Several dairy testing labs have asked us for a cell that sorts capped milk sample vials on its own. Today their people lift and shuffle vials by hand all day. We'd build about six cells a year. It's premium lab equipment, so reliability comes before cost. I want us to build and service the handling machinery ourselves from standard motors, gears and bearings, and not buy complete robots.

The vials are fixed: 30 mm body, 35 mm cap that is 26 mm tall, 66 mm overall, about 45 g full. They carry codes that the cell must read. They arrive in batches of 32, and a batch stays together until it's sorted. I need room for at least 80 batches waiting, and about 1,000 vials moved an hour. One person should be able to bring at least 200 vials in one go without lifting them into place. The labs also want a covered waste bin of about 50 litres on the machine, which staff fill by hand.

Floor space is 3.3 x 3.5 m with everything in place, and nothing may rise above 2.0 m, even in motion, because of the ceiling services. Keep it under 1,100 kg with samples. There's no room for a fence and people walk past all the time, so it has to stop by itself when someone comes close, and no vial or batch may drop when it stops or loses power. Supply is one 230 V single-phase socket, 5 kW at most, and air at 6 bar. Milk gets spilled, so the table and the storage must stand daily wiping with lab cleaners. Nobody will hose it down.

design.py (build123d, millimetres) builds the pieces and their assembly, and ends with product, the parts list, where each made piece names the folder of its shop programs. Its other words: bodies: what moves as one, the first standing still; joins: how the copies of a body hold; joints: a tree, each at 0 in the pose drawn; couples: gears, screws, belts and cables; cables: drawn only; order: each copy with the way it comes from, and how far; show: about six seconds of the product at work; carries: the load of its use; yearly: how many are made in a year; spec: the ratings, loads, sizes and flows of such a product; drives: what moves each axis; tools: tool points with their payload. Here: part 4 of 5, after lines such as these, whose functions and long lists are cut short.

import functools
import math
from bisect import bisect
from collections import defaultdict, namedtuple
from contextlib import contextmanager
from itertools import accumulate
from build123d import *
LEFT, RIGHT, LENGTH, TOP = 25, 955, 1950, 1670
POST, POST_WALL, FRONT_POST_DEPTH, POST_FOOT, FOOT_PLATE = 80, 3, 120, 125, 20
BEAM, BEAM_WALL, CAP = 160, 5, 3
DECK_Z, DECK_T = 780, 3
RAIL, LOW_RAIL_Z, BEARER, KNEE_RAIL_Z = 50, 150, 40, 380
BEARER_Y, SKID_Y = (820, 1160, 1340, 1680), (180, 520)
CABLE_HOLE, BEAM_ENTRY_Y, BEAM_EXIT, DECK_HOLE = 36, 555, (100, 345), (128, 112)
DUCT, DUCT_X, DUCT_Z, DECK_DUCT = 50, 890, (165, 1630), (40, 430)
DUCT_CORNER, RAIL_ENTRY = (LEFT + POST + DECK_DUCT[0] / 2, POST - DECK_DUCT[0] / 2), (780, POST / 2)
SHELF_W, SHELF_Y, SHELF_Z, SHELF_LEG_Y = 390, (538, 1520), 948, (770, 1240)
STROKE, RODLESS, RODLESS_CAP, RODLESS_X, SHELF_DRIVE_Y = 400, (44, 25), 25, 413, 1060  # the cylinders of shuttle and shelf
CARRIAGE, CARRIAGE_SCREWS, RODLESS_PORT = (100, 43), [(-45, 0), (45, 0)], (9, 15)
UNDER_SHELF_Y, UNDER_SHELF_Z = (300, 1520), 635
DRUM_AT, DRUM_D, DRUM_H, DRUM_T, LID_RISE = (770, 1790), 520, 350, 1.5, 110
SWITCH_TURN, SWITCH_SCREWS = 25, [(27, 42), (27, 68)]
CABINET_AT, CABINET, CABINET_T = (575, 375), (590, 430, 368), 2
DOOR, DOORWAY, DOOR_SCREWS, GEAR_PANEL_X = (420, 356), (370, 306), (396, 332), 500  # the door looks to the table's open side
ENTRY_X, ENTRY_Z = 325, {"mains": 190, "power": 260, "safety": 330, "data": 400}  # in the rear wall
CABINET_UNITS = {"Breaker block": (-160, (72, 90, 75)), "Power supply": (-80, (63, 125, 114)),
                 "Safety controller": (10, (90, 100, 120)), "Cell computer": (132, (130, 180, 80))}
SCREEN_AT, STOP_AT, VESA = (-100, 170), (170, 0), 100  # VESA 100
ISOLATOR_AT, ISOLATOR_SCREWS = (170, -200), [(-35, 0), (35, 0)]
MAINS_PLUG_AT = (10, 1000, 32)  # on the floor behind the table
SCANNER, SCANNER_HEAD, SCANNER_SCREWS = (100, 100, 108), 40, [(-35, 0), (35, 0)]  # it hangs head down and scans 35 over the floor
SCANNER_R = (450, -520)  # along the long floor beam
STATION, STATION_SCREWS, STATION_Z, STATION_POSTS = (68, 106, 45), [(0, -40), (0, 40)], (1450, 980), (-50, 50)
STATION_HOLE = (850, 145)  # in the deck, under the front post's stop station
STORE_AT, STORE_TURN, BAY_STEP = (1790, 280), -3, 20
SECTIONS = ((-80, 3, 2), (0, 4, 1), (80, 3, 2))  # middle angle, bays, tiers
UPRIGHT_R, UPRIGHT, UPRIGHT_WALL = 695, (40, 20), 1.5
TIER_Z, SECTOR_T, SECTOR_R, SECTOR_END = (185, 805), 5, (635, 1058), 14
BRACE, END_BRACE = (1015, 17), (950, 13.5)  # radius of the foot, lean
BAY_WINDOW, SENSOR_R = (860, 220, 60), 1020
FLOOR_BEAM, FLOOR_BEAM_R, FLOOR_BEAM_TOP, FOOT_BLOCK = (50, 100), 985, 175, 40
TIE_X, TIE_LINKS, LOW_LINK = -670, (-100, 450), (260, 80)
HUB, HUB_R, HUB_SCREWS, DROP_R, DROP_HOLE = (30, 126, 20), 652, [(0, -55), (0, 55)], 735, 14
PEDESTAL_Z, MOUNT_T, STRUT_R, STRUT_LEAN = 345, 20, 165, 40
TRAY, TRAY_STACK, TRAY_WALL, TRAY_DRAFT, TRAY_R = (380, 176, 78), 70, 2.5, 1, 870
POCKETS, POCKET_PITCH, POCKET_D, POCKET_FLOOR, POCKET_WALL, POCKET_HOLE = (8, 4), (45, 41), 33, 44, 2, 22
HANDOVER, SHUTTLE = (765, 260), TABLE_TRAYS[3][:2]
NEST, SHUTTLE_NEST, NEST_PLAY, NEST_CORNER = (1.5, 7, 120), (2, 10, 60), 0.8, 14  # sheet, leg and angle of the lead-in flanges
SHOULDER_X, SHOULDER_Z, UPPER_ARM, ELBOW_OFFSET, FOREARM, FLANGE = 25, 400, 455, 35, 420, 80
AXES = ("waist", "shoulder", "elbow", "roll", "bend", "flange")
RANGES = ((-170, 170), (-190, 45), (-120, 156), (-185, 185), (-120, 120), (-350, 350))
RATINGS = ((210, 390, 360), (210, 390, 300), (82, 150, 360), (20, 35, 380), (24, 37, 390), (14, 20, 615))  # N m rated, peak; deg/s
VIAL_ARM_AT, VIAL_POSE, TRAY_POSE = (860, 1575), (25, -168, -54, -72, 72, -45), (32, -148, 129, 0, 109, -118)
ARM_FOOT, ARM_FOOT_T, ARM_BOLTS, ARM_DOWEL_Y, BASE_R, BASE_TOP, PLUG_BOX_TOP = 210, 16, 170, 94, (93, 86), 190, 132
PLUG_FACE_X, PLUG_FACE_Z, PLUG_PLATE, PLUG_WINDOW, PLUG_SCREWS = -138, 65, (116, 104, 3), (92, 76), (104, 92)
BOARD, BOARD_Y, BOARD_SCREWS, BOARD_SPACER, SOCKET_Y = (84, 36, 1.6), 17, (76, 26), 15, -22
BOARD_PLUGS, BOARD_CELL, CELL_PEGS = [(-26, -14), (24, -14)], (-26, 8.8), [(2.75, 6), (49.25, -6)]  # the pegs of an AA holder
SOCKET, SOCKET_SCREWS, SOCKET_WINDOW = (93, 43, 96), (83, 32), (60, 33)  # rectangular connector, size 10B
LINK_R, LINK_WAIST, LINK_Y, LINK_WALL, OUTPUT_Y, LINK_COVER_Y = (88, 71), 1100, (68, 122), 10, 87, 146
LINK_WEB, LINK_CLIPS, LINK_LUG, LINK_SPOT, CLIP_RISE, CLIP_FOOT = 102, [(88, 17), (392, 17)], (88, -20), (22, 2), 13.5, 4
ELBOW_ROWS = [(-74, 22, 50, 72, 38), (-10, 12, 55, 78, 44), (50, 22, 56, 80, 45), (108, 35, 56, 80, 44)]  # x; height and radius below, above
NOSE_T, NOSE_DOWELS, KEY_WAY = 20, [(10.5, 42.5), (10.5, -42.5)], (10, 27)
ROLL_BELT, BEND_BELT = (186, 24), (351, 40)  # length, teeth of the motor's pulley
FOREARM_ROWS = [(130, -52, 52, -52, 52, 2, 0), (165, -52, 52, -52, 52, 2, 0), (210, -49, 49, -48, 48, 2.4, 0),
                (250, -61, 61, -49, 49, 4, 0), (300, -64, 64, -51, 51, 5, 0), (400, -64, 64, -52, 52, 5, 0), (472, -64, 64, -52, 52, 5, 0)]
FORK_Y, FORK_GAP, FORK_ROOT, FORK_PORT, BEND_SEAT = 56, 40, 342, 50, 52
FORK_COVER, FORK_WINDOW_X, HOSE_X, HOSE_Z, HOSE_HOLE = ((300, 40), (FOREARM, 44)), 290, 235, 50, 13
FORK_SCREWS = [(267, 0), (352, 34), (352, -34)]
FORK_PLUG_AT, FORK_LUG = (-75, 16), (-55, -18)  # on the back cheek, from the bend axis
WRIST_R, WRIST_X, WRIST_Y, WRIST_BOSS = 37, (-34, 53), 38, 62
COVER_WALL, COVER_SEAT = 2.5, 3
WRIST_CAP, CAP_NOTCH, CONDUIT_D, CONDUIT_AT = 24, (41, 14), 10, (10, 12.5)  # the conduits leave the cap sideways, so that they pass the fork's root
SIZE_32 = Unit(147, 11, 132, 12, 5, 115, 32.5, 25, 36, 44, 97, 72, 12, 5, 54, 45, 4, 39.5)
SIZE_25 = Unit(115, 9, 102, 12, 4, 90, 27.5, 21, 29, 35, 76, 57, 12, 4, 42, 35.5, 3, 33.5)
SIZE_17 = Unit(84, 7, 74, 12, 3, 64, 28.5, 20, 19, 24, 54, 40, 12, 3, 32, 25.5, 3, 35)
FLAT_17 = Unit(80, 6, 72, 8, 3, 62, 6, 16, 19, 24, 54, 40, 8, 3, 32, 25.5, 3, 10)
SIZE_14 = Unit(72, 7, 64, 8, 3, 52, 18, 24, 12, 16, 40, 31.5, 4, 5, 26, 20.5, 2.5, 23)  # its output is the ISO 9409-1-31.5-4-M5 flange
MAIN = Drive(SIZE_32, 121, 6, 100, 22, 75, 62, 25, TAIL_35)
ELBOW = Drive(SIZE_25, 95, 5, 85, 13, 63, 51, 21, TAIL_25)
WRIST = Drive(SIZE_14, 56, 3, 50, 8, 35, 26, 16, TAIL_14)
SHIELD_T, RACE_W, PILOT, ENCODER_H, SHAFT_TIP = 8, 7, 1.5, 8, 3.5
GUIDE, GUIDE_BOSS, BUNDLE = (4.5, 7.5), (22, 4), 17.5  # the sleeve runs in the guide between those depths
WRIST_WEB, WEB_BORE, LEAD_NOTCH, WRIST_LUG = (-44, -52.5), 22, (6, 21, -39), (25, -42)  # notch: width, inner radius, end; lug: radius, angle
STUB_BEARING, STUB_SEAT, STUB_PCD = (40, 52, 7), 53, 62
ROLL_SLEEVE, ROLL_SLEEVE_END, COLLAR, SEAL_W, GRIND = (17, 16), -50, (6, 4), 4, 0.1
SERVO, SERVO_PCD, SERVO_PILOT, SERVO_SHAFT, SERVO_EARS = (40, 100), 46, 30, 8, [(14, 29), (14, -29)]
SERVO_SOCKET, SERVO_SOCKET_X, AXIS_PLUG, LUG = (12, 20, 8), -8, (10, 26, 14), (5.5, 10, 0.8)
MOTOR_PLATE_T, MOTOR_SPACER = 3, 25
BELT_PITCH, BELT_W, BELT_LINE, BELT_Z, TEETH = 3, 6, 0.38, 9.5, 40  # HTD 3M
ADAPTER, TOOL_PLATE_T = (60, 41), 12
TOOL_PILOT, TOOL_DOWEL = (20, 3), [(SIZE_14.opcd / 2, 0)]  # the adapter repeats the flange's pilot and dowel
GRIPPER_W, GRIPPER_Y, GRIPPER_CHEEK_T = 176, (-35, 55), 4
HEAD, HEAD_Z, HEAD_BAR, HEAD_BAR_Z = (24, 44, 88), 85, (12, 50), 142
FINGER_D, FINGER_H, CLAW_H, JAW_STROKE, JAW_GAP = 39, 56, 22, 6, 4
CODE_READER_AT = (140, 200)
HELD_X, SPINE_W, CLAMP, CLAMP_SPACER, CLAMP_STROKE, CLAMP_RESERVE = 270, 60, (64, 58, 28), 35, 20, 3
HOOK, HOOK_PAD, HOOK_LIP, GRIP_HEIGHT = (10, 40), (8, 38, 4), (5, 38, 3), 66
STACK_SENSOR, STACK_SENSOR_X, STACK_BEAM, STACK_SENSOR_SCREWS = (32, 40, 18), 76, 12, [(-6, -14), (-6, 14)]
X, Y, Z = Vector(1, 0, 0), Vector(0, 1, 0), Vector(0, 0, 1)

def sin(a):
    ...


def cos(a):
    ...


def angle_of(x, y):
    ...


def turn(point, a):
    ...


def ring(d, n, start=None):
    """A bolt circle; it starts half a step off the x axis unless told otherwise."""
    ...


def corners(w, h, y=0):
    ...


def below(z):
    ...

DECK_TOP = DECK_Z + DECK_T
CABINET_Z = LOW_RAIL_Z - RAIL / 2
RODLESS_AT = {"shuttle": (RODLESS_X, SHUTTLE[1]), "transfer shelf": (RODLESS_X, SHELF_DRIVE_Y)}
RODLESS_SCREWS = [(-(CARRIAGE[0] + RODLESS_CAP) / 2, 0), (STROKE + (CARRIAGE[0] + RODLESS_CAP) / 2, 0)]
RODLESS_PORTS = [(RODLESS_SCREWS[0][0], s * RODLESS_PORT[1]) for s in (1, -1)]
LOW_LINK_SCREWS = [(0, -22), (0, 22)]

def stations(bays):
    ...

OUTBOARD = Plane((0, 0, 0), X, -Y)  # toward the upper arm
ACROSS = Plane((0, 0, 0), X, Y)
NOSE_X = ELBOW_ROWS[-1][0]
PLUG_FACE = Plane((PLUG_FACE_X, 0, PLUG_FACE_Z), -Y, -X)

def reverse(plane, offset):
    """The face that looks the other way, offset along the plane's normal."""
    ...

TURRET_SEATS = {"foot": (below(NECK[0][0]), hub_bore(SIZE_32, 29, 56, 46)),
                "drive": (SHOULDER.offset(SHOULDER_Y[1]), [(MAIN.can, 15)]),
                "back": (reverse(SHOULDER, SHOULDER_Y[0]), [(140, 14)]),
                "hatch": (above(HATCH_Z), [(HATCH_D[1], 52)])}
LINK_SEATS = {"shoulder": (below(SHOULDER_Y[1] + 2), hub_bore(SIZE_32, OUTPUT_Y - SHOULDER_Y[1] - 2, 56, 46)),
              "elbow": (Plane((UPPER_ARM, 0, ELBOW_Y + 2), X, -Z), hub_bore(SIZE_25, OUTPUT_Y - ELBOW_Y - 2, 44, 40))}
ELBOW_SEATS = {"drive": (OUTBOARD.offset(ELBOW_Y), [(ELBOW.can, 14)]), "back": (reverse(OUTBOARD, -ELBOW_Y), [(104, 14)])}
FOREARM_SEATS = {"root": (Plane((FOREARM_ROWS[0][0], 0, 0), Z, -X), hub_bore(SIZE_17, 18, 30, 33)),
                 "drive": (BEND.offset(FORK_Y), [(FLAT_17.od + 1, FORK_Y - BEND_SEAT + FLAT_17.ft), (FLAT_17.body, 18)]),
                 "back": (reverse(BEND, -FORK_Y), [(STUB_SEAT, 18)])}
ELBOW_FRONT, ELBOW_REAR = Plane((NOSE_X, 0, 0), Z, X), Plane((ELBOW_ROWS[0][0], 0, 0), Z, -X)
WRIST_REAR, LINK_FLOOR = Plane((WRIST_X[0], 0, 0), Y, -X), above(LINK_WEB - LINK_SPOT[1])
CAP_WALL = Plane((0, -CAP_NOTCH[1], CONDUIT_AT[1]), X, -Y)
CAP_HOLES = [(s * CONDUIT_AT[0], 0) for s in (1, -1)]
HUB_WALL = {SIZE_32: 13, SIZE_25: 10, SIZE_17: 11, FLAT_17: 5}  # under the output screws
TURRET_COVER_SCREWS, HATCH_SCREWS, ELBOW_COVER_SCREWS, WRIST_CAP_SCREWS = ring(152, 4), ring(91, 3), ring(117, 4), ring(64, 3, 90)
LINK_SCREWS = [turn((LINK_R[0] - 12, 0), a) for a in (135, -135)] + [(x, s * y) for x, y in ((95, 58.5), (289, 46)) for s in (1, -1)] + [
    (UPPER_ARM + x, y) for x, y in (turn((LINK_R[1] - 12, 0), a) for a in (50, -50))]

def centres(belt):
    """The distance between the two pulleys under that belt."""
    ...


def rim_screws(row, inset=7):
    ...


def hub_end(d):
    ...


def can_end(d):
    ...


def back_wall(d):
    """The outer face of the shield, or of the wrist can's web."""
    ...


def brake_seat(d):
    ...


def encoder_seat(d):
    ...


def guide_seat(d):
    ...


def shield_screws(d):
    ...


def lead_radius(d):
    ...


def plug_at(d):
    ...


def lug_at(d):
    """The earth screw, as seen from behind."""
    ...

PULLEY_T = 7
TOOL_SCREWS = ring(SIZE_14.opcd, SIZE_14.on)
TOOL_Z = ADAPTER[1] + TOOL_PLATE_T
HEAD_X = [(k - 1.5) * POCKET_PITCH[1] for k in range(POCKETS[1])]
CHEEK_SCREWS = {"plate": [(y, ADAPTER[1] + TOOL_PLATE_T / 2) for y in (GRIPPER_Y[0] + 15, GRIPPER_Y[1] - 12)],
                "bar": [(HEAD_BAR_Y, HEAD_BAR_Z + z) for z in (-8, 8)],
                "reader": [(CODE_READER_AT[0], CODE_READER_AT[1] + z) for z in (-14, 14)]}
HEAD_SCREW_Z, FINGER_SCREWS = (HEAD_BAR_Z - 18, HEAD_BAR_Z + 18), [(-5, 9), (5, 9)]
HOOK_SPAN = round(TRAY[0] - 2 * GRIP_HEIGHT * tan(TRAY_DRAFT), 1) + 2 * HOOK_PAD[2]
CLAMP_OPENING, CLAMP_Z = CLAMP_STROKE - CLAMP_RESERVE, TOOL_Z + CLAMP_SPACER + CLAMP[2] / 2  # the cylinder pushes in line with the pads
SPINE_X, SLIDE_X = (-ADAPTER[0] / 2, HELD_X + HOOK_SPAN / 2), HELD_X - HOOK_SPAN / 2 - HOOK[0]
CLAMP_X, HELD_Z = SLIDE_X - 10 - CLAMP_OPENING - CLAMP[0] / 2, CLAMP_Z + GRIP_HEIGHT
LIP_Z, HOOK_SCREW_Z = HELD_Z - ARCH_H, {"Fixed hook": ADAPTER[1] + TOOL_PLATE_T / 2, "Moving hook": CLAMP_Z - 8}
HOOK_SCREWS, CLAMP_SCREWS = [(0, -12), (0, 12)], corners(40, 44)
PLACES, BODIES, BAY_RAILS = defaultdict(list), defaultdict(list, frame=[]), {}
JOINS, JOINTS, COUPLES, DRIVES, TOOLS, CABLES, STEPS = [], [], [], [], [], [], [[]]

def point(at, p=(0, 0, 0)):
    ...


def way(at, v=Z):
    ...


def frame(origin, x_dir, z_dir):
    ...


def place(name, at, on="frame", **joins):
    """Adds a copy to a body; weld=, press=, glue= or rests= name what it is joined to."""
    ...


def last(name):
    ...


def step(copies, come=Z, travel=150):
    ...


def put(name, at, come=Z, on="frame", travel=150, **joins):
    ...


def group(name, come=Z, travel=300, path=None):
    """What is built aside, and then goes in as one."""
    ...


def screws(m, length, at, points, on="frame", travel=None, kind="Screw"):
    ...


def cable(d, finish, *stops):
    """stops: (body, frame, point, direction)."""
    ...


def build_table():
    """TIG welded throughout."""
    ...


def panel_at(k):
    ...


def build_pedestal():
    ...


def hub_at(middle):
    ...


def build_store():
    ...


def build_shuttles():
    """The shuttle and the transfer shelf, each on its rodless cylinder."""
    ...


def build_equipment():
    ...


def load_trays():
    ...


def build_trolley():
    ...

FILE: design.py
class Arm:
    """One six-axis arm in its pose. Link k is what axis k moves; link 0 is the base."""

    UNITS = (SIZE_32, SIZE_32, SIZE_25, SIZE_17, FLAT_17, SIZE_14)
    RATIOS = (80, 80, 80, 50, 100, 80)
    TITLES = ("Main", "Main", "Elbow", "Roll", "Bend", "Flange")

    def __init__(self, name, base, pose):
        self.name, self.pose, self.lugs, self.servos = name, pose, {}, {}
        self.bodies = ["frame"] + [f"{name} {link}" for link in ("turret", "upper arm", "elbow housing", "forearm", "wrist", "tool")]
        shifts = (Pos(0, 0, 0), Pos(SHOULDER_X, 0, SHOULDER_Z), Pos(UPPER_ARM, 0, 0), Pos(0, 0, ELBOW_OFFSET), Pos(FOREARM, 0, 0), Pos(0, 0, 0))
        self.axes = (Z, Y, Y, X, Y, X)
        seats = (Pos(0, 0, BASE_TOP + MAIN.flange), OUTBOARD.offset(OUTPUT_Y - SIZE_32.outz).location, OUTBOARD.offset(OUTPUT_Y - SIZE_25.outz).location,
                 frame((NOSE_X + NOSE_T, 0, 0), Z, X), reverse(ACROSS, BEND_SEAT).location, frame((FLANGE - SIZE_14.outz, 0, 0), -Y, X))
        self.links, self.seat, self.output, self.fixed, self.moving = [base], {}, {}, {}, {}
        for k, (shift, axis, angle, at) in enumerate(zip(shifts, self.axes, pose, seats), 1):
            before = self.links[-1] * shift
            self.links.append(before * Rot(*(axis * angle)))
            sides = [(before * at, self.bodies[k - 1]), (self.links[k] * at, self.bodies[k])]
            (self.seat[k], self.fixed[k]), (self.output[k], self.moving[k]) = sides[::-1] if k == 3 else sides  # the elbow carries its own drive

    def joint(self, k):
        return f"{self.name} {AXES[k - 1]}"

    def reach(self, x, y, z, heading):
        """The axes' moves that bring the flange there, looking down; the elbow stays on its side."""
        side, lower, kink = math.copysign(1, self.pose[2]), math.hypot(FOREARM, ELBOW_OFFSET), angle_of(FOREARM, ELBOW_OFFSET)
        u, v, w = point(self.links[0].inverse(), (x, y, z + FLANGE))
        r, h = side * math.hypot(u, v) - SHOULDER_X, w - SHOULDER_Z
        bend = side * math.degrees(math.acos((r * r + h * h - UPPER_ARM ** 2 - lower ** 2) / (2 * UPPER_ARM * lower)))
        q = [angle_of(side * u, side * v), -angle_of(r, h) - angle_of(UPPER_ARM + lower * cos(bend), lower * sin(bend)), bend + kink]
        elbow = self.links[0] * Rot(0, 0, q[0]) * Rot(0, q[1] + q[2], 0)
        u, v, w = way(elbow.inverse(), -Z)
        q += [angle_of(-w, v), angle_of(u, math.hypot(v, w))]
        _, v, w = way((elbow * Rot(q[3], 0, 0) * Rot(0, q[4], 0)).inverse(), Vector(cos(heading), sin(heading)))
        q.append(angle_of(-v, -w))
        return {self.joint(k): round((a - drawn + 180) % 360 - 180, 2) for k, (a, drawn) in enumerate(zip(q, self.pose), 1)}

    def reducer(self, k, come=Z):
        """Puts the reducer of axis k, and lists its two hinges."""
        title, name, at = self.TITLES[k - 1], self.joint(k), self.seat[k]
        parts = [place(f"{title} reducer", at, self.fixed[k]), place(f"{title} output", self.output[k], self.moving[k]), place(f"{title} input", at, name + " rotor")]
        step(parts, way(at, come))
        hinge = {"type": "hinge", "at": point(at, (0, 0, 10)), "axis": way(self.links[k], self.axes[k - 1])}
        JOINTS.append({"name": name, "on": self.bodies[k - 1], "moves": self.bodies[k], **hinge, "range": [end - self.pose[k - 1] for end in RANGES[k - 1]]})
        JOINTS.append({"name": name + " rotor", "on": self.fixed[k], "moves": name + " rotor", **hinge})
        COUPLES.append({"follows": name + " rotor", "drive": name, "ratio": self.RATIOS[k - 1] * (1 if k == 3 else -1), "between": [parts[2], parts[1]], "unit": True})

    def drive(self, k, by):
        rated, peak, speed = RATINGS[k - 1]
        DRIVES.append({"joint": self.joint(k), "by": by, "rated": rated, "peak": peak, "speed": speed, "brake": True})

    def earth(self, on, at):
        """The lug that earths a link, on bare metal."""
        self.lugs[self.bodies.index(on)] = at
        put("Earth lug", at, way(at), on, 40)
        screws(3, 6, at * Pos(0, 0, LUG[2]), [(0, 0)], on)

    def plug(self, on, at):
        put("Axis plug", at, way(at), on)
        screws(3, 20, at * Pos(0, 0, AXIS_PLUG[2]), [(0, 0)], on)

    def cartridge(self, k, d, size):
        """Reducer, frameless motor, brake and encoder, built on the bench and screwed into a casting."""
        u, t, at, on, spin = d.unit, d.tail, self.seat[k], self.fixed[k], self.joint(k) + " rotor"
        back, level, behind = way(at, -Z), lambda z: at * Pos(0, 0, z), lambda z: at * below(z).location
        with group(self.joint(k) + " drive", way(at), 200):
            self.reducer(k)
            shaft = put(f"{size} shaft", at, back, spin)
            screws(u.im, 5 * round(d.grip / 5) + 5, behind(hub_end(d)), ring(u.ipcd, 6), spin)
            magnets = put(f"{size} rotor", at, back, spin, glue=shaft)
            with group(self.joint(k) + " can", back, 150):
                cup = put(f"{size} can", at, on=on)
                self.drive(k, [put(f"{size} stator", at, way(at) if d is WRIST else back, on, glue=cup), magnets])
            if d is not WRIST:
                bearing, race = "Main bearing" if d is MAIN else "Tail bearing", level(brake_seat(d) + PILOT)
                rings = step([place(bearing + " outer", race, on), place(bearing + " inner", race, spin, press=shaft)], back)
                put(f"{size} shield", level(can_end(d)), back, on, glue=rings[0])
                screws(2.5, 12, behind(back_wall(d)), shield_screws(d), on)
                self.plug(on, behind(back_wall(d)) * Pos(*plug_at(d)))
            self.earth(on, behind(back_wall(d)) * Pos(*lug_at(d)) * Rot(0, 0, angle_of(*lug_at(d)) + 96))
            step([place(f"{size} brake", level(brake_seat(d)), on), place(f"{size} brake disc", level(brake_seat(d)), spin, glue=shaft)], back)
            screws(t.m, t.brake_h + 7, behind(brake_seat(d) - t.brake_h), ring(t.brake_pcd, 3), on)
            step([place(f"{size} encoder", level(encoder_seat(d)), on), place(f"{size} encoder rotor", level(encoder_seat(d)), spin, glue=shaft)], back)
            put(f"{size} circlip", level(guide_seat(d) - t.clip) * Rot(0, 0, 90), back, spin, 20, snap=shaft)
            put(f"{size} guide", level(guide_seat(d)), back, on)
            screws(2.5, 20, behind(guide_seat(d) - GUIDE[1]), ring(t.encoder_pcd, 2), on)
            if d is not WRIST:
                put("Harness grommet", behind(guide_seat(d) - GUIDE[1] - GUIDE_BOSS[1]), back, on, 20, press=last(f"{size} guide"))
                self.sleeve(k, size)
        if d is WRIST:
            put("Nose ring", level(u.ft), way(at), on)
        screws(u.m, 25 if d is MAIN else 20, level(u.ft + 4 * (d is WRIST)), ring(u.pcd, u.n), on)

    def sleeve(self, k, size):
        at, on = self.output[k], self.moving[k]
        with group(self.joint(k) + " sleeve", way(at), 150):
            collar = put(f"{size} collar", at, on=on, glue=last(f"{size} output"))
            put(f"{size} sleeve", at, way(at, -Z), on, 20, glue=collar)

    def output_screws(self, k, length, travel=None):
        u = self.UNITS[k - 1]
        screws(u.om, length, self.output[k] * Pos(0, 0, u.outz + HUB_WALL[u]), ring(u.opcd, u.on), self.moving[k], travel)

    def casting(self, name, k, at, come, seals):
        with group(self.bodies[k], come):
            link = put(name, at, on=self.bodies[k])
            for seal, face in seals:  # pressed in so far that the lip runs on the reducer's steel flange
                put(seal, at * reverse(face, -0.6 if k == 4 else -5).location, way(at * face.location), self.bodies[k], press=link)

    def cover(self, name, k, face, points):
        at = self.links[k] * face.location
        put(name, at, way(at), self.bodies[k], 40)
        screws(3, 8, at * Pos(0, 0, COVER_SEAT), points, self.bodies[k], 36)

    def belt_stage(self, k, name, size, toward):
        """Hollow pulley on the reducer, and a servo on a slotted plate that lies toward that side of the seat."""
        u, on, spin, shaft = self.UNITS[k - 1], self.fixed[k], self.joint(k) + " rotor", self.joint(k) + " servo"
        end = self.seat[k] * frame((0, 0, -u.inz), X * -toward, -Z)
        motor = end * Pos(-centres(size), 0, PULLEY_T / 2) * (Rot(180, 0, 0) if k == 4 else Rot(0, 0, 0)) * Pos(0, 0, -BELT_Z)
        self.servos[k] = motor
        wheel = put("Hollow pulley", end, way(end), spin)
        screws(3, 12, end * Pos(0, 0, PULLEY_T), ring(u.ipcd, 6), spin)
        if k == 4:
            step([place("Motor spacer", motor * Pos(x, y, MOTOR_PLATE_T), on) for x, y in SERVO_EARS], way(end))
        with group(shaft, way(end), 150):
            self.drive(k, step([place("Servo", motor, on), place("Servo shaft", motor, shaft)]))
            put("Motor plate", motor, way(motor), on)
            screws(3, 8, motor * Pos(0, 0, MOTOR_PLATE_T), ring(SERVO_PCD, 4), on, kind="Button screw")
            pinion = put("Motor pulley" if k == 4 else "Bend pulley", motor, way(motor), shaft)
            put("Set screw", motor * frame((0, SERVO_SHAFT / 2 + 5.5, BELT_Z), X, Y), way(motor, Y), shaft, 40)
        STEPS[-1].append({"put": [band := place(name, motor * Pos(0, 0, BELT_Z), on)], "in_place": "wound"})  # it is slipped over the pulleys
        screws(4, 35, motor * below(0).location, SERVO_EARS, on, 130) if k == 4 else screws(4, 10, motor * Pos(0, 0, MOTOR_PLATE_T), SERVO_EARS, on)
        JOINTS.append({"name": shaft, "type": "hinge", "on": on, "moves": shaft, "at": point(motor), "axis": way(self.links[k], self.axes[k - 1])})
        COUPLES.append({"follows": shaft, "drive": spin, "between": [pinion, wheel], "belt": band})

    def build(self):
        link = self.links
        put("Base", link[0])
        self.cartridge(1, MAIN, "Main")
        door = link[0] * PLUG_FACE.location
        with group(self.name + " plug plate", way(door)):
            put("Plug plate", door)
            put("Base socket", door * Pos(0, SOCKET_Y, PLUG_PLATE[2]), way(door))
            screws(4, 8, door * Pos(0, SOCKET_Y, PLUG_PLATE[2] + 5), corners(*SOCKET_SCREWS), travel=100)
            inside = door * frame((0, BOARD_Y, 0), -X, -Z)
            step([place("Board spacer", inside * Pos(*p)) for p in corners(*BOARD_SCREWS)], way(inside))
            self.board = inside * Pos(0, 0, BOARD_SPACER)
            put("Feedback board", self.board, way(inside))
            screws(3, 20, inside * Pos(0, 0, BOARD_SPACER + BOARD[2]), corners(*BOARD_SCREWS))
        screws(4, 8, door * Pos(0, 0, PLUG_PLATE[2]), corners(*PLUG_SCREWS))

        self.casting("Turret", 1, link[1], way(link[1]), [("Main seal", TURRET_SEATS["foot"][0])])
        self.output_screws(1, 20, 290)
        self.cartridge(2, MAIN, "Main")
        self.cover("Turret cover", 1, TURRET_SEATS["back"][0], TURRET_COVER_SCREWS)
        self.cover("Hatch cover", 1, TURRET_SEATS["hatch"][0], HATCH_SCREWS)

        upper = link[2] * OUTBOARD.location
        self.casting("Upper arm", 2, upper, way(upper), [("Main seal", LINK_SEATS["shoulder"][0]), ("Elbow seal", LINK_SEATS["elbow"][0])])
        self.output_screws(2, 20)
        nose = link[3] * ELBOW_FRONT.location
        with group(self.name + " forearm and elbow", way(upper, -Z)):
            put("Elbow housing", link[3], on=self.bodies[3])
            step([place("Flange dowel", nose * Pos(*p, -6), self.bodies[3], press=last("Elbow housing")) for p in NOSE_DOWELS], way(nose), 30)
            self.cartridge(3, ELBOW, "Elbow")
            with group(self.joint(4) + " drive", way(nose), 200):
                put("Nose plate", nose, on=self.bodies[3])
                self.reducer(4)
                screws(3, 12, self.seat[4] * Pos(0, 0, SIZE_17.ft), ring(SIZE_17.pcd, SIZE_17.n), self.bodies[3])
                self.belt_stage(4, "Roll belt", ROLL_BELT, 1)
                self.sleeve(4, "Roll")
                put("Roll mouth", self.output[4] * Pos(0, 0, ROLL_SLEEVE_END), way(nose, -Z), self.moving[4], glue=last("Roll sleeve"))
            screws(4, 20, nose * Pos(0, 0, NOSE_T - 6), rim_screws(ELBOW_ROWS[-1]), self.bodies[3])
            self.cover("Elbow cover", 3, ELBOW_SEATS["back"][0], ELBOW_COVER_SCREWS)
            self.cover("Rear cover", 3, ELBOW_REAR, rim_screws(ELBOW_ROWS[0]))
            self.build_forearm()
        self.output_screws(3, 16)
        floor = upper * LINK_FLOOR.location
        step([place("Harness clip", floor * Pos(*p), self.bodies[2]) for p in LINK_CLIPS], way(floor), 40)
        screws(4, 12, floor * Pos(0, 0, CLIP_FOOT), LINK_CLIPS, self.bodies[2])
        self.earth(self.bodies[2], floor * Pos(*LINK_LUG))
        put("Upper arm cover", upper, way(upper), self.bodies[2])
        screws(4, 20, upper * Pos(0, 0, LINK_Y[1] + 12), LINK_SCREWS, self.bodies[2])

    def build_forearm(self):
        fore, wrist, on = self.links[4], self.links[5], self.bodies[4]
        self.casting("Forearm", 4, fore, way(fore, X), [("Roll seal", FOREARM_SEATS["root"][0])])
        self.output_screws(4, 16, 340)
        put("Fork plug", fore * frame((FORK_ROOT, 0, 0), Y, X), way(fore, X), on, press=last("Forearm"))
        for out in (Z, -Z):
            put("Conduit gland", fore * frame(X * HOSE_X + out * HOSE_Z, X, out), way(fore, out), on, 30, press=last("Forearm"))
        hand = put("Wrist", wrist, way(fore, X), self.bodies[5])
        self.reducer(5, -Z)
        screws(3, 10, self.seat[5] * below(0).location, ring(FLAT_17.pcd, FLAT_17.n), on)
        self.output_screws(5, 10, 120)
        side = fore * FOREARM_SEATS["back"][0].location
        race = side * Pos(0, 0, WRIST_Y - FORK_Y - STUB_BEARING[2])
        with group(self.name + " stub", way(side), 150):
            stub = put("Stub", side, on=on)
            step([place("Stub bearing inner", race, on, press=stub), place("Stub bearing outer", race, self.bodies[5], glue=hand)], way(side, -Z))
        screws(3, 8, side * Pos(0, 0, 3), ring(STUB_PCD, 4), on)
        self.plug(on, side * Pos(*FORK_PLUG_AT) * Rot(0, 0, 90))
        self.earth(on, side * Pos(*FORK_LUG) * Rot(0, 0, 180))
        self.belt_stage(5, "Bend belt", BEND_BELT, -1)
        self.cartridge(6, WRIST, "Wrist")
        self.cover("Wrist cap", 5, WRIST_REAR, WRIST_CAP_SCREWS)
        wall = wrist * WRIST_REAR.location * CAP_WALL.offset(-COVER_WALL).location
        step([place("Wrist grommet", wall * Pos(*p), self.bodies[5]) for p in CAP_HOLES], way(wall), 30)
        for face in (ACROSS.offset(FORK_Y), reverse(ACROSS, -FORK_Y)):
            self.cover("Fork cover", 4, face, FORK_SCREWS)

    def mount_tool(self, plate_name):
        at, on = self.output[6] * Pos(0, 0, SIZE_14.outz), self.bodies[6]
        put("Flange dowel", at * Pos(*TOOL_DOWEL[0], -6), way(at), on, press=last("Flange output"))
        with group(self.name + " adapter", way(at), 150):
            adapter = put("Tool adapter", at, on=on)
            put("Wrist sleeve", at, way(at, -Z), on, glue=adapter)
            put("Flange dowel", at * Pos(*TOOL_DOWEL[0], ADAPTER[1] - 6), way(at), on, 30, press=adapter)
        body_plate = put(plate_name, at, way(at), on, 40)
        screws(5, 60, at * Pos(0, 0, TOOL_Z), TOOL_SCREWS, on)
        self.tool = at
        return at, on, body_plate

    def vial_gripper(self):
        at, on, top = self.mount_tool("Gripper plate")
        put("Gripper valves", at * Pos(0, 42, TOOL_Z), way(at), on)
        screws(3, 16, at * Pos(0, 42, TOOL_Z + 10), [(-55, 0), (55, 0)], on)
        cheeks = [at * frame((x, 0, 0), Y, X) for x in (GRIPPER_W / 2, -GRIPPER_W / 2 - GRIPPER_CHEEK_T)]
        outside = [at * frame((s * (GRIPPER_W / 2 + GRIPPER_CHEEK_T), 0, 0), Y, X * s) for s in (1, -1)]
        put("Gripper cheek", cheeks[0], way(at, X), on)
        screws(4, 12, outside[0], CHEEK_SCREWS["plate"], on)
        with group("gripping heads", way(at), 200):
            put("Head bar", at, on=on)
            for k, x in enumerate(HEAD_X, 1):
                jaw, head = f"jaw {k}", at * Pos(x, 0, HEAD_Z + HEAD[2])
                unit = step([place("Jaw actuator", head, on), place("Jaw slide", head, jaw)], way(at, -Y))
                screws(3, 16, at * frame((x, HEAD[1] / 2 + HEAD_BAR[0], 0), X, Y), [(0, -z) for z in HEAD_SCREW_Z], on)
                for finger, carrier in ((head, on), (head * Pos(0, -JAW_GAP) * Rot(0, 0, 180), jaw)):
                    put("Finger", finger, way(at), carrier)
                    screws(3, 10, finger * Pos(0, 0, 5), FINGER_SCREWS, carrier, 100)
                JOINTS.append({"name": jaw, "type": "slide", "on": on, "moves": jaw, "at": point(head, (0, -13.5, -5)), "axis": way(at, Y), "range": [0, JAW_STROKE]})
                DRIVES.append({"joint": jaw, "by": unit, "rated": 17, "peak": 20, "speed": 60})
        screws(4, 12, outside[0], CHEEK_SCREWS["bar"], on)
        put("Code reader", at, way(at), on)
        screws(4, 12, outside[0], CHEEK_SCREWS["reader"], on)
        put("Gripper cheek", cheeks[1], way(at, -X), on)
        screws(4, 12, outside[1], [(y, -z) for y, z in sum(CHEEK_SCREWS.values(), [])], on)
        TOOLS.append({"on": top, "at": point(at, (0, 0, HEAD_Z + HEAD[2] + FINGER_H)), "payload_kg": 4})  # with the gripper, somewhat over the arm's 6 kg

    def tray_gripper(self):
        at, on, spine = self.mount_tool("Spine")
        slide = at * frame((SLIDE_X, 0, CLAMP_Z), Z, X)
        put("Stack sensor", at * Pos(STACK_SENSOR_X, 0, TOOL_Z), way(at), on, 40)
        screws(3, 25, at * Pos(STACK_SENSOR_X, 0, TOOL_Z + STACK_SENSOR[2]), STACK_SENSOR_SCREWS, on)
        step([place("Clamp spacer", at * Pos(CLAMP_X + x, y, TOOL_Z), on) for x, y in CLAMP_SCREWS], way(at), 60)
        unit = step([place("Clamp cylinder", at * Pos(CLAMP_X, 0, TOOL_Z + CLAMP_SPACER), on), place("Clamp slide", slide, "tray clamp")], way(at), 60)
        screws(4, 70, at * Pos(CLAMP_X, 0, CLAMP_Z + CLAMP[2] / 2), CLAMP_SCREWS, on)
        for name, a, carrier in (("Fixed hook", 0, on), ("Moving hook", 180, "tray clamp")):
            end = at * Pos(HELD_X, 0) * Rot(0, 0, a) * Pos((HOOK_SPAN + HOOK[0]) / 2, 0)
            bar = put(name, end, way(at, X), carrier, 40)
            screws(4, 16, end * Rot(0, 0, a) * frame((HOOK[0] / 2, 0, HOOK_SCREW_Z[name]), Z, X), HOOK_SCREWS, carrier)
            put("Hook pad", end * frame((-HOOK[0] / 2, 0, CLAMP_Z), Z, -X), way(end, -X), carrier, 40, glue=bar)
            put("Hook lip", end * Pos(0, 0, LIP_Z), way(at), carrier, 40)
            screws(4, 10, end * Pos(0, 0, LIP_Z + HOOK_LIP[2]), HOOK_SCREWS, carrier)
        STEPS[-1].append({"put": [place("Tray", at * frame((HELD_X, 0, HELD_Z), X, -Z), on)], "path": [way(at, X * -CLAMP_OPENING / 2), way(at, Z * 50), way(at, Y * -300)],
                          "aside": {copy: way(at, X * -CLAMP_OPENING) for copy in BODIES["tray clamp"]}})
        JOINTS.append({"name": "tray clamp", "type": "slide", "on": on, "moves": "tray clamp", "at": point(slide), "axis": way(at, -X),
                       "range": [0, CLAMP_OPENING]})  # without a tray it shuts by CLAMP_RESERVE more
        flange = next(joint for joint in JOINTS if joint["name"] == self.joint(6))
        flange["after"] = {self.joint(3): -55, self.joint(5): -45}  # the arm unfolds before the long gripper turns right round
        DRIVES.append({"joint": "tray clamp", "by": unit, "rated": 170, "peak": 188, "speed": 70})
        TOOLS.append({"on": spine, "at": point(at, (HELD_X, 0, HELD_Z - TRAY[2])), "payload_kg": 4})  # at the tray's middle; with the gripper, the arm's 6 kg

    def install(self, gripper, pad, path):
        base = self.links[0]
        step([place("Base dowel", base * Pos(x, y, -10), press=pad) for x, y in ring(2 * ARM_DOWEL_Y, 2)], way(base), 40)
        with group(self.name + " arm", path=path):
            self.build()
            gripper(self)
        for bolt in corners(ARM_BOLTS, ARM_BOLTS):
            screws(10, 35, base * Pos(0, 0, ARM_FOOT_T), [bolt])


def across_cabinet(x):
    return frame((x, CABINET_AT[1], CABINET_Z + (CABINET[2] + CABINET_T) / 2), Y, -X)


def beside_brace(a):
    """Where a stop station stands, in the gap between two sections of the store."""
    side, along = -math.copysign((UPRIGHT[1] + STATION[0]) / 2 + 5, a), (STATION_Z[1] - TIER_Z[0]) / cos(BRACE[1])
    return STORE * Rot(0, 0, a) * Pos(BRACE[0], 0, TIER_Z[0]) * Rot(0, -BRACE[1], 0) * frame((12, side, along), Y, X)


STORE = Pos(*STORE_AT, 0) * Rot(0, 0, STORE_TURN)
SWITCH = Pos(*DRUM_AT, DECK_TOP + DRUM_H) * Rot(0, 0, SWITCH_TURN) * frame((DRUM_D / 2, DECK_T / 2, 0), X, -Y)
CASE, GEAR, DOOR_FACE = Pos(*CABINET_AT, CABINET_Z), across_cabinet(GEAR_PANEL_X), across_cabinet(CABINET_AT[0] - CABINET[0] / 2)
SHUTTLE_LIFT = CARRIAGE[1] + SHUTTLE_NEST[0] - POCKET_FLOOR + POCKET_WALL
TABLE_LEVELS = {"Deck-1": (DECK_TOP, "frame"), "Under shelf-1": (UNDER_SHELF_Z, "frame"),
                "Transfer shelf-1": (SHELF_Z, "transfer shelf"), "Shuttle nest-1": (DECK_TOP + SHUTTLE_LIFT, "shuttle")}
STATIONS = [frame((RIGHT - POST, STATION_HOLE[1], STATION_Z[0]), -Y, -X), *map(beside_brace, STATION_POSTS)]
# The scanners look out under the rails and beams; the two in the store stand apart, so that each sees behind what shades the other.
SCANNERS = [Pos(LEFT + POST + SCANNER[0] / 2 - 2, LENGTH - 2 * POST, CABINET_Z - SECTOR_T),
            *(STORE * Rot(0, 0, 45) * Pos(r, -(FLOOR_BEAM[0] + SCANNER[0]) / 2 - 10, CABINET_Z - SECTOR_T) * Rot(0, 0, 90) for r in SCANNER_R)]
EARTH = {"cabinet": CASE * Pos(-190, -110, CABINET_T), "door": DOOR_FACE * frame((-150, 110, 0), X, -Z),
         "table": Pos(RIGHT - RAIL - 16, SKID_Y[1], CABINET_Z), "pedestal": STORE * Pos(TIE_X, 170, FLOOR_BEAM_TOP),
         "store": STORE * Rot(0, 0, -100) * Pos(HUB_R, 0, TIER_Z[0])}
VIAL_BASE = Pos(LEFT + BEAM + MOUNT_T, *VIAL_ARM_AT) * Rot(0, 90, 0) * Rot(0, 0, 90)
TRAY_BASE = STORE * Rot(0, 0, 45) * Pos(0, 0, PEDESTAL_Z)
VIAL_ARM, TRAY_ARM = Arm("vial", VIAL_BASE, VIAL_POSE), Arm("tray", TRAY_BASE, TRAY_POSE)

build_table()
build_shuttles()
with group("pedestal", X, 600):
    build_pedestal()
for link_y in TIE_LINKS:
    put("Low link", STORE * Pos(TIE_X, link_y, FLOOR_BEAM_TOP), weld="Right rail-1")
    screws(6, 12, STORE * Pos(TIE_X, link_y, FLOOR_BEAM_TOP + SECTOR_T), LOW_LINK_SCREWS)
build_store()
VIAL_ARM.install(Arm.vial_gripper, "Mounting plate-1", [[30, 0, 0], [0, 60, 0], [0, 0, 900]])
TRAY_ARM.install(Arm.tray_gripper, "Mounting plate-2", [[0, 0, 1400]])
build_equipment()
load_trays()
build_trolley()


# ======== Cables and hoses
LINES = {"shoulder": 5.5, "roll": 4.5, "signal": 4, "bend": 4.5, "elbow": 5.5, "air": 4, "flange": 4.5, "earth": 2.4}  # laid round the encoder bus
BUS_D, LAY_R, LINE_COLOURS = 5, 5.9, {"air": "blue plastic", "earth": "green plastic", "bus": "grey plastic"}
ENCODER_LEAD = 4  # three screened pairs: 5 V and its return, the bus, the backup cell and its return


def lay(name):
    """Where a line lies in the bundle."""
    middles = {key: end - d / 2 for (key, d), end in zip(LINES.items(), accumulate(LINES.values()))}
    return (0, 0) if name == "bus" else turn((LAY_R, 0), 360 * middles[name] / sum(LINES.values()))


def harness(arm, tool_ends):
    """Nine lines lie side by side through the hollow axes, and leave the bundle one by one."""
    on = lambda k, p, v: (arm.bodies[k], arm.links[k], p, v)
    socket_z, run = PLUG_FACE_Z + SOCKET_Y, -LINK_FLOOR.origin.Z - CLIP_RISE
    trunk = [on(0, (PLUG_FACE_X + 13, 0, socket_z), X), on(0, (-36, 0, socket_z), X), on(0, (0, 0, 79), Z), on(0, (0, 0, 150), Z),
             on(1, (0, 0, 236), Z), on(1, (12, 22, 312), (0.2, 0.6, 1)), on(1, (25, 58, 346), (0, 1, 0.5)), on(1, (25, 82, 375), Z),
             on(1, (25, 56, SHOULDER_Z), -Y), on(2, (0, -85, 0), -Y), on(2, (30, run, 0), X), on(2, (UPPER_ARM - 30, run, 0), X),
             on(2, (UPPER_ARM, -85, 0), Y), on(3, (0, 41, 0), Y), on(3, (20, 63, 9), (1, 0, 0.45)), on(3, (40, 41, 18), -Y),
             on(3, (76, 0, ELBOW_OFFSET), X), on(4, (165, 0, 0), X)]
    across, sides = Vector(way(arm.links[0], Y)), []
    for _, at, _, v in trunk:
        along = Vector(way(at, Vector(v).normalized()))
        across = (across - along * across.dot(along)).normalized()
        sides.append([Vector(way(at.inverse(), side)) for side in (across, along.cross(across))])

    def line(name, leaves, *rest, joins=0, start=()):
        u, v = lay(name)
        stops = [(link, at, tuple(Vector(p) + a * u + b * v), along) for (link, at, p, along), (a, b) in zip(trunk, sides)]
        cable(LINES.get(name, BUS_D), LINE_COLOURS.get(name, "black rubber"), *start, *stops[joins:leaves], *rest)

    def plug(k, d):
        """Leads from an axis plug to its stator, brake and encoder; returns where the motor's line and the bus arrive."""
        here = lambda p, v: (arm.fixed[k], arm.seat[k], p, v)
        x, z = plug_at(d)[0], back_wall(d)
        for (u, v), colour in zip(ring(1.8, 3, 90), ("brown", "black", "grey")):  # the three phases
            y = lead_radius(d) + v
            cable(1.5, colour + " plastic", here((x - v, 13, z - 10 - u), Y), here((-12, y, z - 11 - u), X), here((u, y, z), Z), here((u, y, hub_end(d) - 2), Z))
        for w, colour in ((0, "red"), (2, "blue")):
            cable(1, colour + " plastic", here((x, -13, z - 5 - w), -Y), here((*turn((x - 2, 0), 42), z - 9 - w), (1, -0.6, 0)),
                  here((*turn((d.tail.brake / 2, 0), -125), z - 11 - w), (1, 1, 0)))
        cable(ENCODER_LEAD, "grey plastic", here((x + 3, 9, z - AXIS_PLUG[2]), (0.7, 0, -1)), here((*turn((d.tail.encoder / 2, 0), 162), guide_seat(d) + 2.5), X))
        return [here((x, y, z - AXIS_PLUG[2]), Z) for y in (-9, 6)]

    backward = lambda stop: (*stop[:3], -Vector(stop[3]))
    socket = lambda y, z=0: on(0, (PLUG_FACE_X + 13, y, socket_z + z), X)
    header = lambda k: ("frame", arm.board, (*BOARD_PLUGS[k], BOARD[2] + 1), -Z)
    lug = lambda k: (arm.bodies[k], arm.lugs[k], (LUG[1], 0, 2.6), (-1, 0, -0.25))
    servo = lambda k, y: (arm.fixed[k], arm.servos[k], (SERVO_SOCKET_X + SERVO_SOCKET[0] / 2 * (9 - 2 * k), y, -SERVO[1] - 4), X * (2 * k - 9))
    fork = lambda end, z, y=7: on(4, (FOREARM + FORK_PLUG_AT[0] + end * AXIS_PLUG[1] / 2, -FORK_Y - y, FORK_PLUG_AT[1] + z), X)
    window = lambda z: [on(4, (250, -22, z), (1, -0.7, 0)), on(4, (281, -50, z), (1, -1, 0))]
    waist, shoulder, elbow = plug(1, MAIN), plug(2, MAIN), plug(3, ELBOW)

    # motors and brakes
    cable(LINES["shoulder"], "black rubber", socket(-14), waist[0])
    line("shoulder", 6, on(1, (-4, 54, 352), (-0.4, 0.8, 1)), on(1, (-19, 58, 376), (-0.2, 0, 1)), shoulder[0])
    line("elbow", 14, on(3, (-20, 60, -4), -X), elbow[0])
    over_can = [on(3, (-12, 60, 18), (-0.5, 0, 1)), on(3, (-22, 34, 42), (0, -1, 0.6))]
    line("roll", 14, *over_can, servo(4, 5))
    line("bend", 18, on(4, (250, -26, -5), (1, -0.8, 0)), servo(5, 5))
    line("flange", 18, *window(15), fork(-1, 2))

    # the encoder bus, from plug to plug
    cable(4, "grey plastic", socket(-22, -4), on(0, (PLUG_FACE_X + 34, -24, socket_z + 10), Z), header(0))
    cable(BUS_D, "grey plastic", backward(header(1)), waist[1])
    line("bus", 6, on(1, (-2, 56, 356), (-0.4, 0.8, 1)), on(1, (-19, 66, 388), Z), shoulder[1], joins=2, start=[backward(waist[1]), on(0, (-23, 3, 56), X)])
    line("bus", 14, on(3, (-20, 61, 4), -X), elbow[1], joins=8, start=[backward(shoulder[1]), on(1, (2, 78, 404), X)])
    cable(BUS_D, "grey plastic", backward(elbow[1]), on(3, (-36, 44, 24), (0.3, 0, 1)), on(3, (-26, 26, 45), (0.1, -1, 0.7)), servo(4, -5))
    line("bus", 18, on(4, (250, -26, 5), (1, -0.8, 0)), servo(5, -5), joins=16,
         start=[backward(servo(4, -5)), on(3, (-22, 13, 57), (0.3, 0.7, -1)), on(3, (0, 24, 47), (1, 0.2, -0.1)), on(3, (40, 14, 42), (1, -0.6, -0.3))])
    cable(BUS_D, "grey plastic", on(4, (FOREARM - centres(BEND_BELT) + SERVO_SOCKET_X, 4 - FORK_Y, 5), (0.4, -1, 0)), fork(-1, -2.5, 10))

    # earth, from lug to lug
    cable(LINES["earth"], "green plastic", socket(-20, -6), on(0, (-60, -44, 90), (1, 0, 1)), lug(0))
    line("earth", 5, on(1, (-14, 22, 322), (-0.1, 0.2, 1)), lug(1))
    line("earth", 11, on(2, (80, run, -34), (1, 0, -0.3)), on(2, (116, -106, -32), Z), lug(2), joins=7, start=[backward(lug(1)), on(1, (8, 50, 350), (1, 1, 0))])
    line("earth", 14, on(3, (-16, 56, -16), (-1, 0, -1)), on(3, (-26, 22, -36), -Y), lug(3), joins=11, start=[backward(lug(2)), on(2, (370, run, -5), X)])
    line("earth", 18, *window(-16), lug(4), joins=16, start=[backward(lug(3)), on(3, (-18, 22, -36), (1, 1, 0)), on(3, (34, 22, -18), (1, 0, 1.4))])
    cable(LINES["earth"], "green plastic", backward(lug(4)), on(4, (346, -61, -9), Z), on(4, (392, -64, -3), X), on(5, (-9, -44, -4), Y), lug(5))

    # the flange drive's own leads: through the can's notch and the stub, to the plug on the fork
    inside = lambda p, v: (arm.fixed[6], arm.seat[6], p, v)
    stub = lambda x, z: [on(4, (392, -65, 5 + z), (1, 0, -0.2)), on(5, (x, -46, z), Y)]
    for k, colour in enumerate(("brown", "black", "grey"), -1):
        cable(1, colour + " plastic", fork(1, 3 + k), *stub(-4, 1.1 * k), inside((25.5, -1.1 * k, WRIST_WEB[1]), Z), inside((21.8, -1.1 * k, hub_end(WRIST) - 1), (-0.5, 0, 1)))
    for k, colour in enumerate(("red", "blue")):
        cable(1, colour + " plastic", fork(1, -k), *stub(-3, 4 + k), inside((WRIST.tail.brake / 2 - 0.3, -4 - k, brake_seat(WRIST) - 9), -X))
    cable(ENCODER_LEAD, "grey plastic", fork(1, -3.5), *stub(-9, 2), inside((WRIST.tail.encoder / 2, 0, guide_seat(WRIST) + 3), -X))

    # the tool's signals and its air; they lie loose in their conduits, so that the flange's twist spreads over half a metre
    tool = lambda p, v: (arm.bodies[6], arm.tool, p, v)
    for name, s, end in zip(("signal", "air"), (1, -1), tool_ends):
        gland, cap = on(4, (HOSE_X, 0, s * (HOSE_Z + 2)), Z * s), on(5, (WRIST_X[0] - CONDUIT_AT[1], -s * CONDUIT_AT[0], CAP_NOTCH[1] - COVER_WALL), -Z)
        line(name, 18, on(4, (HOSE_X, 0, s * 36), Z * s), gland)
        loop = [on(4, (275, 12, 98), (1, 0.5, 0)), on(4, (385, 92, 66), (1, 0.3, -0.2))] if s > 0 else [on(4, (270, 20, -98), (1, 0.8, 0)), on(4, (395, 108, -25), (1, 0, 1))]
        cable(CONDUIT_D, "black rubber", gland, on(4, (HOSE_X, 0, s * (HOSE_Z + 14)), Z * s), *loop, on(5, (-52 - 5 * s, 48, 58 + 5 * s), -Y), cap)
        cable(LINES[name], LINE_COLOURS.get(name, "black rubber"), cap, on(5, (-32, -2.1 * s, 0), X), tool((2.1 * s, 0, -10), Z), tool((2.1 * s, 0, TOOL_Z + 1), Z),
              *[tool(*stop) for stop in end])


def wire(d, finish, *stops):
    cable(d, finish, *[("frame", Pos(0, 0, 0), p, v) for p, v in stops])

def wire_air():
    port = lambda x: [((x, 95, 535), -Y), ((x, 60, 603), Z)]
    wire(6, "blue plastic", ((113, 40, 622), -Z), ((116, 100, 570), Y), ((120, 620, 560), Y), ((270, BEARER_Y[-1] + 40, 150), Y), ((280, LENGTH + 100, 4), Y))  # air in
    wire(6, "blue plastic", ((227, 48, 640), X), ((235, 48, 640), X))
    wire(6, "blue plastic", ((355, 60, 640), X), ((366, 60, 640), X))
    for k, (x, y) in enumerate((x + u, y + v) for x, y in RODLESS_AT.values() for u, v in RODLESS_PORTS):
        wire(6, "blue plastic", ((x, y, DECK_TOP), -Z), ((x, y, 745), -Z), ((x + 10 * k, y - 90, 650), (0, -1, -0.2)), *port(440 + 15 * k))
    for k, (x, y) in enumerate(RODLESS_AT.values()):  # the cylinders' end switches
        x += RODLESS_SCREWS[0][0] - RODLESS_CAP / 2
        wire(4, "grey plastic", ((x, y, DECK_TOP + 2), -X), ((200, y, DECK_TOP + 2), -X), ((160 - 6 * k, y - 50, DECK_TOP + 2), -Y),
             ((150 - 6 * k, 170, DECK_TOP + 4), -Y), ((DECK_HOLE[0] + 9, 135, DECK_TOP + 20), -Y), ((DECK_HOLE[0] + 8.5, DECK_HOLE[1] + 8 - 16 * k, DECK_TOP), -Z),
             ((180, 118, 680), (1, 0, -1)), *port(372 + 6 * k))
    return port


def wire_cell(to_store, port):
    socket = lambda arm: arm.links[0] * PLUG_FACE.location * Pos(0, SOCKET_Y, PLUG_PLATE[2] + SOCKET[2])
    vial, tray = socket(VIAL_ARM), socket(TRAY_ARM)
    route = [(point(vial), way(vial), Z), ((LEFT + BEAM - 2, BEAM_ENTRY_Y, VIAL_ARM_AT[1]), -X, Z), ((100, 450, 1600), -Y, (X + Z).normalized()),
             ((*BEAM_EXIT, TOP - BEAM + 3), (0, -0.2, -1), X), ((92, 175, 1260), (0, -0.5, -1), X), ((*DECK_HOLE, 1000), -Z, X), ((*DECK_HOLE, 700), -Z, X)]
    beside = lambda by: [(tuple(Vector(p) + side * by), along) for p, along, side in route]
    wire(22, "black rubber", *beside(-3), ((150, 230, 600), Y), ((160, 600, 560), (0, 1, -0.4)), ((360, 800, 300), X))
    wire(6, "blue plastic", *beside(11.2), ((260, 125, 535), X), *port(400))
    wire(6, "blue plastic", (point(tray, (0, 14, 0)), way(tray)), ((1400, 90, 310), -X), ((1000, 140, 520), -X), ((520, 130, 525), -X), *port(420))
    wire(22, "black rubber", (point(tray), way(tray)), ((1380, 110, 280), (-0.7, 1, -0.4)), ((1050, 1300, 260), (-0.3, 1, 0)), ((840, 1450, 280), -X))

    def terminal(name, side, dx):
        x, size = CABINET_UNITS[name]
        return point(GEAR, (x + dx, side * (size[1] / 2 - 12), size[2] + 8))

    for a, b, side, leads in (("Breaker block", "Power supply", -1, ((3, 12, "brown"), (3, 20, "blue"))), ("Power supply", "Safety controller", 1, ((3, 12, "red"), (3, 20, "black"))),
                              ("Safety controller", "Cell computer", 1, ((3, 12, "red"), (3, 20, "black"), (5, 30, "green")))):
        for d, dx, colour in leads:
            p, q = terminal(a, side, dx), terminal(b, side, -dx)
            wire(d, colour + " plastic", (p, -X), ((min(p[0], q[0]) - 40 + dx / 2, (p[1] + q[1]) / 2, (p[2] + q[2]) / 2), (0, q[1] - p[1], q[2] - p[2])), (q, X))

    def outward(name, side, dx, entry, slot):
        """From a terminal out through an entry in the cabinet's rear wall."""
        (u, v), wall = [(0, 0), *ring(19, 7)][slot], CABINET_AT[1] + CABINET[1] / 2
        return (terminal(name, side, dx), -X), *(((ENTRY_X + u, wall + y, ENTRY_Z[entry] + v), Y) for y in (-10, 10))

    gland = lambda side: point(panel_at(2), (ISOLATOR_AT[1] - 50, ISOLATOR_AT[0] + 18 * side, 56))
    wire(15, "grey plastic", (MAINS_PLUG_AT, Y), ((10, 1759, 450), Z), (gland(1), Z))  # mains, 3 x 6 mm2
    wire(15, "grey plastic", *outward("Breaker block", 1, -15, "mains", 0), ((200, 800, 210), Y), ((20, 1500, 400), (-0.1, 1, 0.3)), (gland(-1), Z))
    lug = lambda name, v: (point(EARTH[name], (0, 0, 17.8)), v)
    wire(4, "green plastic", (terminal("Breaker block", 1, 0), -X), ((385, 240, 210), (0, 0.4, -1)), lug("cabinet", -Z))
    wire(4, "green plastic", lug("cabinet", Y), ((340, 330, 220), (-0.5, 0, 1)), ((330, 240, 250), (0, -1, -0.5)), lug("door", -X))
    wire(4, "green plastic", *outward("Breaker block", 1, 8, "power", 1), ((600, 640, 220), X), ((889, 590, 200), (0, -1, -0.3)), lug("table", -Z))
    wire(4, "green plastic", lug("table", Z), ((945, 510, 220), X), lug("pedestal", X))
    wire(4, "green plastic", lug("pedestal", (1, -1, 0)), ((1380, -100, 195), (1, -1, 0)), lug("store", X))

    scanner = lambda k, side: (point(SCANNERS[k], (0, side * SCANNER[1] / 2, -20)), way(SCANNERS[k], Y))
    wire(5, "yellow plastic", *outward("Safety controller", 1, -8, "safety", 4), ((180, 800, 250), Y), ((153, 1600, 150), Y), ((153, 1700, 135), (0, 1, -0.7)), scanner(0, -1))
    wire(5, "yellow plastic", scanner(0, 1), ((230, 1885, 60), (1, 0, -1)), ((380, 1800, 3), (1, -1, 0)), ((950, 1000, 3), (0.5, -1, 0)),
         ((2150, 690, 3), X), (point(SCANNERS[1], (0, -150, -70)), (0, -1, 1)), scanner(1, -1))
    wire(5, "yellow plastic", scanner(1, 1), (point(SCANNERS[1], (0, SCANNER_R[0], -55)), way(SCANNERS[1], Y)), scanner(2, -1))
    for k, y in enumerate((1180, 1700)):  # each controller's mains, safe torque off and Ethernet
        for d, colour, start, z in ((8, "grey", ("Breaker block", -1, -20 + 14 * k, "power", 3 + 2 * k), 250), (5, "yellow", ("Safety controller", -1, 22 + 8 * k, "safety", 5 + k), 300),
                                    (6, "green", ("Cell computer", -1, -50 + 10 * k, "data", 4 + k), 350)):
            wire(d, colour + " plastic", *outward(*start), ((300 - 20 * k, 900, z + 30), Y), ((300 - 20 * k, y - 80, z), Y), ((360, y, z), X))
    wire(6, "green plastic", ((840, 1180, 340), X), ((885, 1250, 340), Y), ((840, 1320, 340), -X))  # the arms' interlock

    stop, screen = point(panel_at(2), (*STOP_AT[::-1], 45)), point(panel_at(2), (SCREEN_AT[1] - 135, SCREEN_AT[0], -15))
    wire(5, "yellow plastic", *outward("Safety controller", -1, 14, "safety", 3), ((150, 900, 520), (-0.4, 1, 0.3)), ((15, stop[1] - 110, 760), Z), ((15, stop[1] - 100, 1000), Z), ((0, stop[1], stop[2] - 40), Z), (stop, X))
    station = lambda k, x=0, down=0, z=20: (point(STATIONS[k], (x, -STATION[1] / 2 - down, z)), way(STATIONS[k], Y))
    wire(5, "grey plastic", *outward("Safety controller", -1, 6, "safety", 1), ((700, 640, 440), (1, 0, 1)), ((830, 400, 510), -Y), ((*STATION_HOLE, 700), Z), station(0))
    polar = lambda a, r, v: (point(STORE * Rot(0, 0, a), (r, 0, TIER_Z[0] + 4)), way(STORE * Rot(0, 0, a), v))
    climb = lambda k, a, x, z: [polar(a, 720, X), station(k, x, 620, z), station(k, x, 120, z), station(k, x / 2, 0, z + 34)]  # up the side of a brace
    wire(5, "grey plastic", *outward("Safety controller", -1, -2, "safety", 7), ((700, 650, 260), X), *(polar(a, 590, Y) for a in (-170, -110, -60)), *climb(1, -45.5, -36, -20))
    wire(5, "grey plastic", *[(p, -Vector(v)) for p, v in climb(1, -44.5, -36, -12)[::-1]], *(polar(a, 590, Y) for a in (-30, 30)), *climb(2, 44.5, 36, -12))
    wire(6, "black rubber", *outward("Cell computer", -1, -30, "data", 3), ((165, 1000, 620), Y), ((165, LENGTH - 60, 650), Y), ((165, LENGTH + 16, 740), Z),
         ((165, LENGTH - 80, 900), (0, -1, 1)), (screen, Z))
    over = lambda x: [((x, 660, 460), Z), ((x, 580, 515), -Y)]
    wire(5, "grey plastic", *outward("Safety controller", -1, -10, "safety", 2), *over(300), ((290, POST - 10, 500), -Y))
    wire(5, "green plastic", *outward("Cell computer", -1, -20, "data", 2), *over(345), *port(386))
    wire(6, "black rubber", *outward("Cell computer", -1, -10, "data", 6), ((700, 670, 330), X), ((1120, 350, 230), (0.5, -1, -0.2)), *to_store)
    wire(4, "black rubber", *outward("Safety controller", -1, -18, "safety", 0), ((700, 700, 420), X), ((940, 900, 450), Y), ((1020, 1880, 720), Z), (point(SWITCH, (34, 30, 24)), Z))
    wire(5, "grey plastic", ((355, 58, 680), X), ((366, 58, 680), X))
    for k, slot in ((-1, 0), (1, 1)):  # the reading station's two cables: up the front duct, through top rail and beam, down window duct and deck duct
        x, y, up = DUCT_CORNER[0], DUCT_CORNER[1] + 5 * k, DUCT_X - 6 * k
        wire(9, "black rubber", *outward("Cell computer", -1, 6 + 6 * k, "data", slot), ((420, 680 + 6 * k, 380), X), ((880, 680 + 6 * k, 360), X),
             ((985 + 6 * k, 250, 330), -Y), ((1000 + 6 * k, 40, 110), (0, -1, -0.6)),
             ((940, -25 - 6 * k, 90), -X), ((up, -25, DUCT_Z[0] - 5), Z), ((up, -25, DUCT_Z[1]), Z), ((830, RAIL_ENTRY[1] + 5 * k - 15, TOP + 18), (-1, 0.6, 0)),
             ((RAIL_ENTRY[0], RAIL_ENTRY[1] + 5 * k, TOP - 1), (-1, 0, -1.2)), ((700, RAIL_ENTRY[1] + 5 * k, TOP - POST / 2), -X),
             ((LEFT + BEAM - 10, RAIL_ENTRY[1] + 5 * k, TOP - POST / 2), -X), ((x, y, TOP - BEAM + 20), -Z), ((x, y, DECK_TOP + 55), -Z),
             ((x + 35, y, DECK_TOP + 20), X), ((570, y, DECK_TOP + 20), X), ((648, 110 + 8 * k, DECK_TOP + 25), X))


def wire_store():
    """Each bay's sensor goes to the hub under its section; the hubs are chained to the cabinet."""
    for middle, bays, tiers in SECTIONS:
        hub, side = hub_at(middle), -1 if middle > 0 else 1
        polar = lambda a, r, z, v: ("frame", STORE * Rot(0, 0, middle + a), (r, 0, z), v)
        sensors = [(a, z) for a in stations(bays - 1) for z in TIER_Z[:tiers][::side]]
        for k, (a, z) in enumerate(sensors):
            post = a + side * BAY_STEP / 2
            down = [polar(a + 3 * side, 915, z - 7.5, Y * side - X), polar(a + 8 * side, 810, z - 9, -X), polar(post, DROP_R, z - 200, -Z),
                    polar(post, DROP_R, TIER_Z[0] - 15, -Z)] if z > TIER_Z[0] else [polar(a, 880, z - 50, -X), polar(0.9 * a, HUB_R + 25, z - 60, -X)]
            port = ("frame", hub, (0, 15 * ((len(sensors) - 1) / 2 - k), HUB[2]), -Z)
            cable(4, "black rubber", polar(a, SENSOR_R - 6, z + 10, -X), polar(a, BAY_WINDOW[0] + 95, z - 1, (-1, 0, -0.5)), *down, port)
    ends = [[("frame", hub_at(middle), (-HUB[0] / 2, 30 * s, HUB[2] / 2), X * s) for s in (1, -1)] for middle, _, _ in SECTIONS]
    for a, before, after in zip((-45, 45), ends, ends[1:]):
        cable(6, "black rubber", before[1], ("frame", STORE * Rot(0, 0, a), (570, 0, FLOOR_BEAM_TOP + 8), Y), after[0])
    return [(point(at, p), way(at, v)) for _, at, p, v in (("frame", STORE * Rot(0, 0, -135), (570, 0, FLOOR_BEAM_TOP + 8), Y), ends[0][0])]


def wire_gripper():
    tool = lambda p, v: (VIAL_ARM.bodies[6], VIAL_ARM.tool, p, v)
    for k, x in enumerate(HEAD_X):
        cable(4, ("black rubber", "blue plastic")[k % 2], tool((22 * (k - 1.5), 31, TOOL_Z + 16), -Y), tool((x, -24, TOOL_Z + 22), -Y),
              tool((x, -42, HEAD_Z + 25), Z), tool((x, -HEAD[1] / 2, HEAD_BAR_Z + 10), Y))
    cable(4, "black rubber", tool((0, 53, TOOL_Z + 5), Y), tool((0, CODE_READER_AT[0], CODE_READER_AT[1] - 25), Z))
    band = [(58, 31, Z), (38, 50, (0, -1, 0.15)), (-38, 50, (0, -1, -0.15)), (-58, 31, -Z)]
    band += [(-y, -z, -Vector(v)) for y, z, v in band]
    cable(4, "blue plastic", *[(VIAL_ARM.bodies[4], VIAL_ARM.links[4], (FOREARM_ROWS[3][0], y, z), v) for y, z, v in band + band[:1]])  # tie round the forearm
    spine = lambda p, v: (TRAY_ARM.bodies[6], TRAY_ARM.tool, p, v)
    cable(3, "black rubber", spine((STACK_SENSOR_X - STACK_SENSOR[0] / 2, 0, TOOL_Z + 9), -X), spine((30, 0, TOOL_Z + CLAMP_SPACER), Z))


harness(VIAL_ARM, [[((s * 11, 31, TOOL_Z + 28), Y)] for s in (1, -1)])
harness(TRAY_ARM, [[((s * 8, 0, TOOL_Z + CLAMP_SPACER), Z)] for s in (1, -1)])
wire_gripper()
wire_cell(wire_store(), wire_air())


# ======== At work: one arm visits a stack and brings a tray to the hand-over nest, the other takes a row of vials there
def bay(angle, r, z):
    """The tray arm holds its tray at that radius and height."""
    return TRAY_ARM.reach(*point(STORE * Rot(0, 0, angle), (r - HELD_X, 0, z + HELD_Z)), angle + STORE_TURN)


def handover(back, lift):
    return TRAY_ARM.reach(HANDOVER[0] + HELD_X + back, HANDOVER[1], DECK_TOP + HELD_Z + lift, 180)
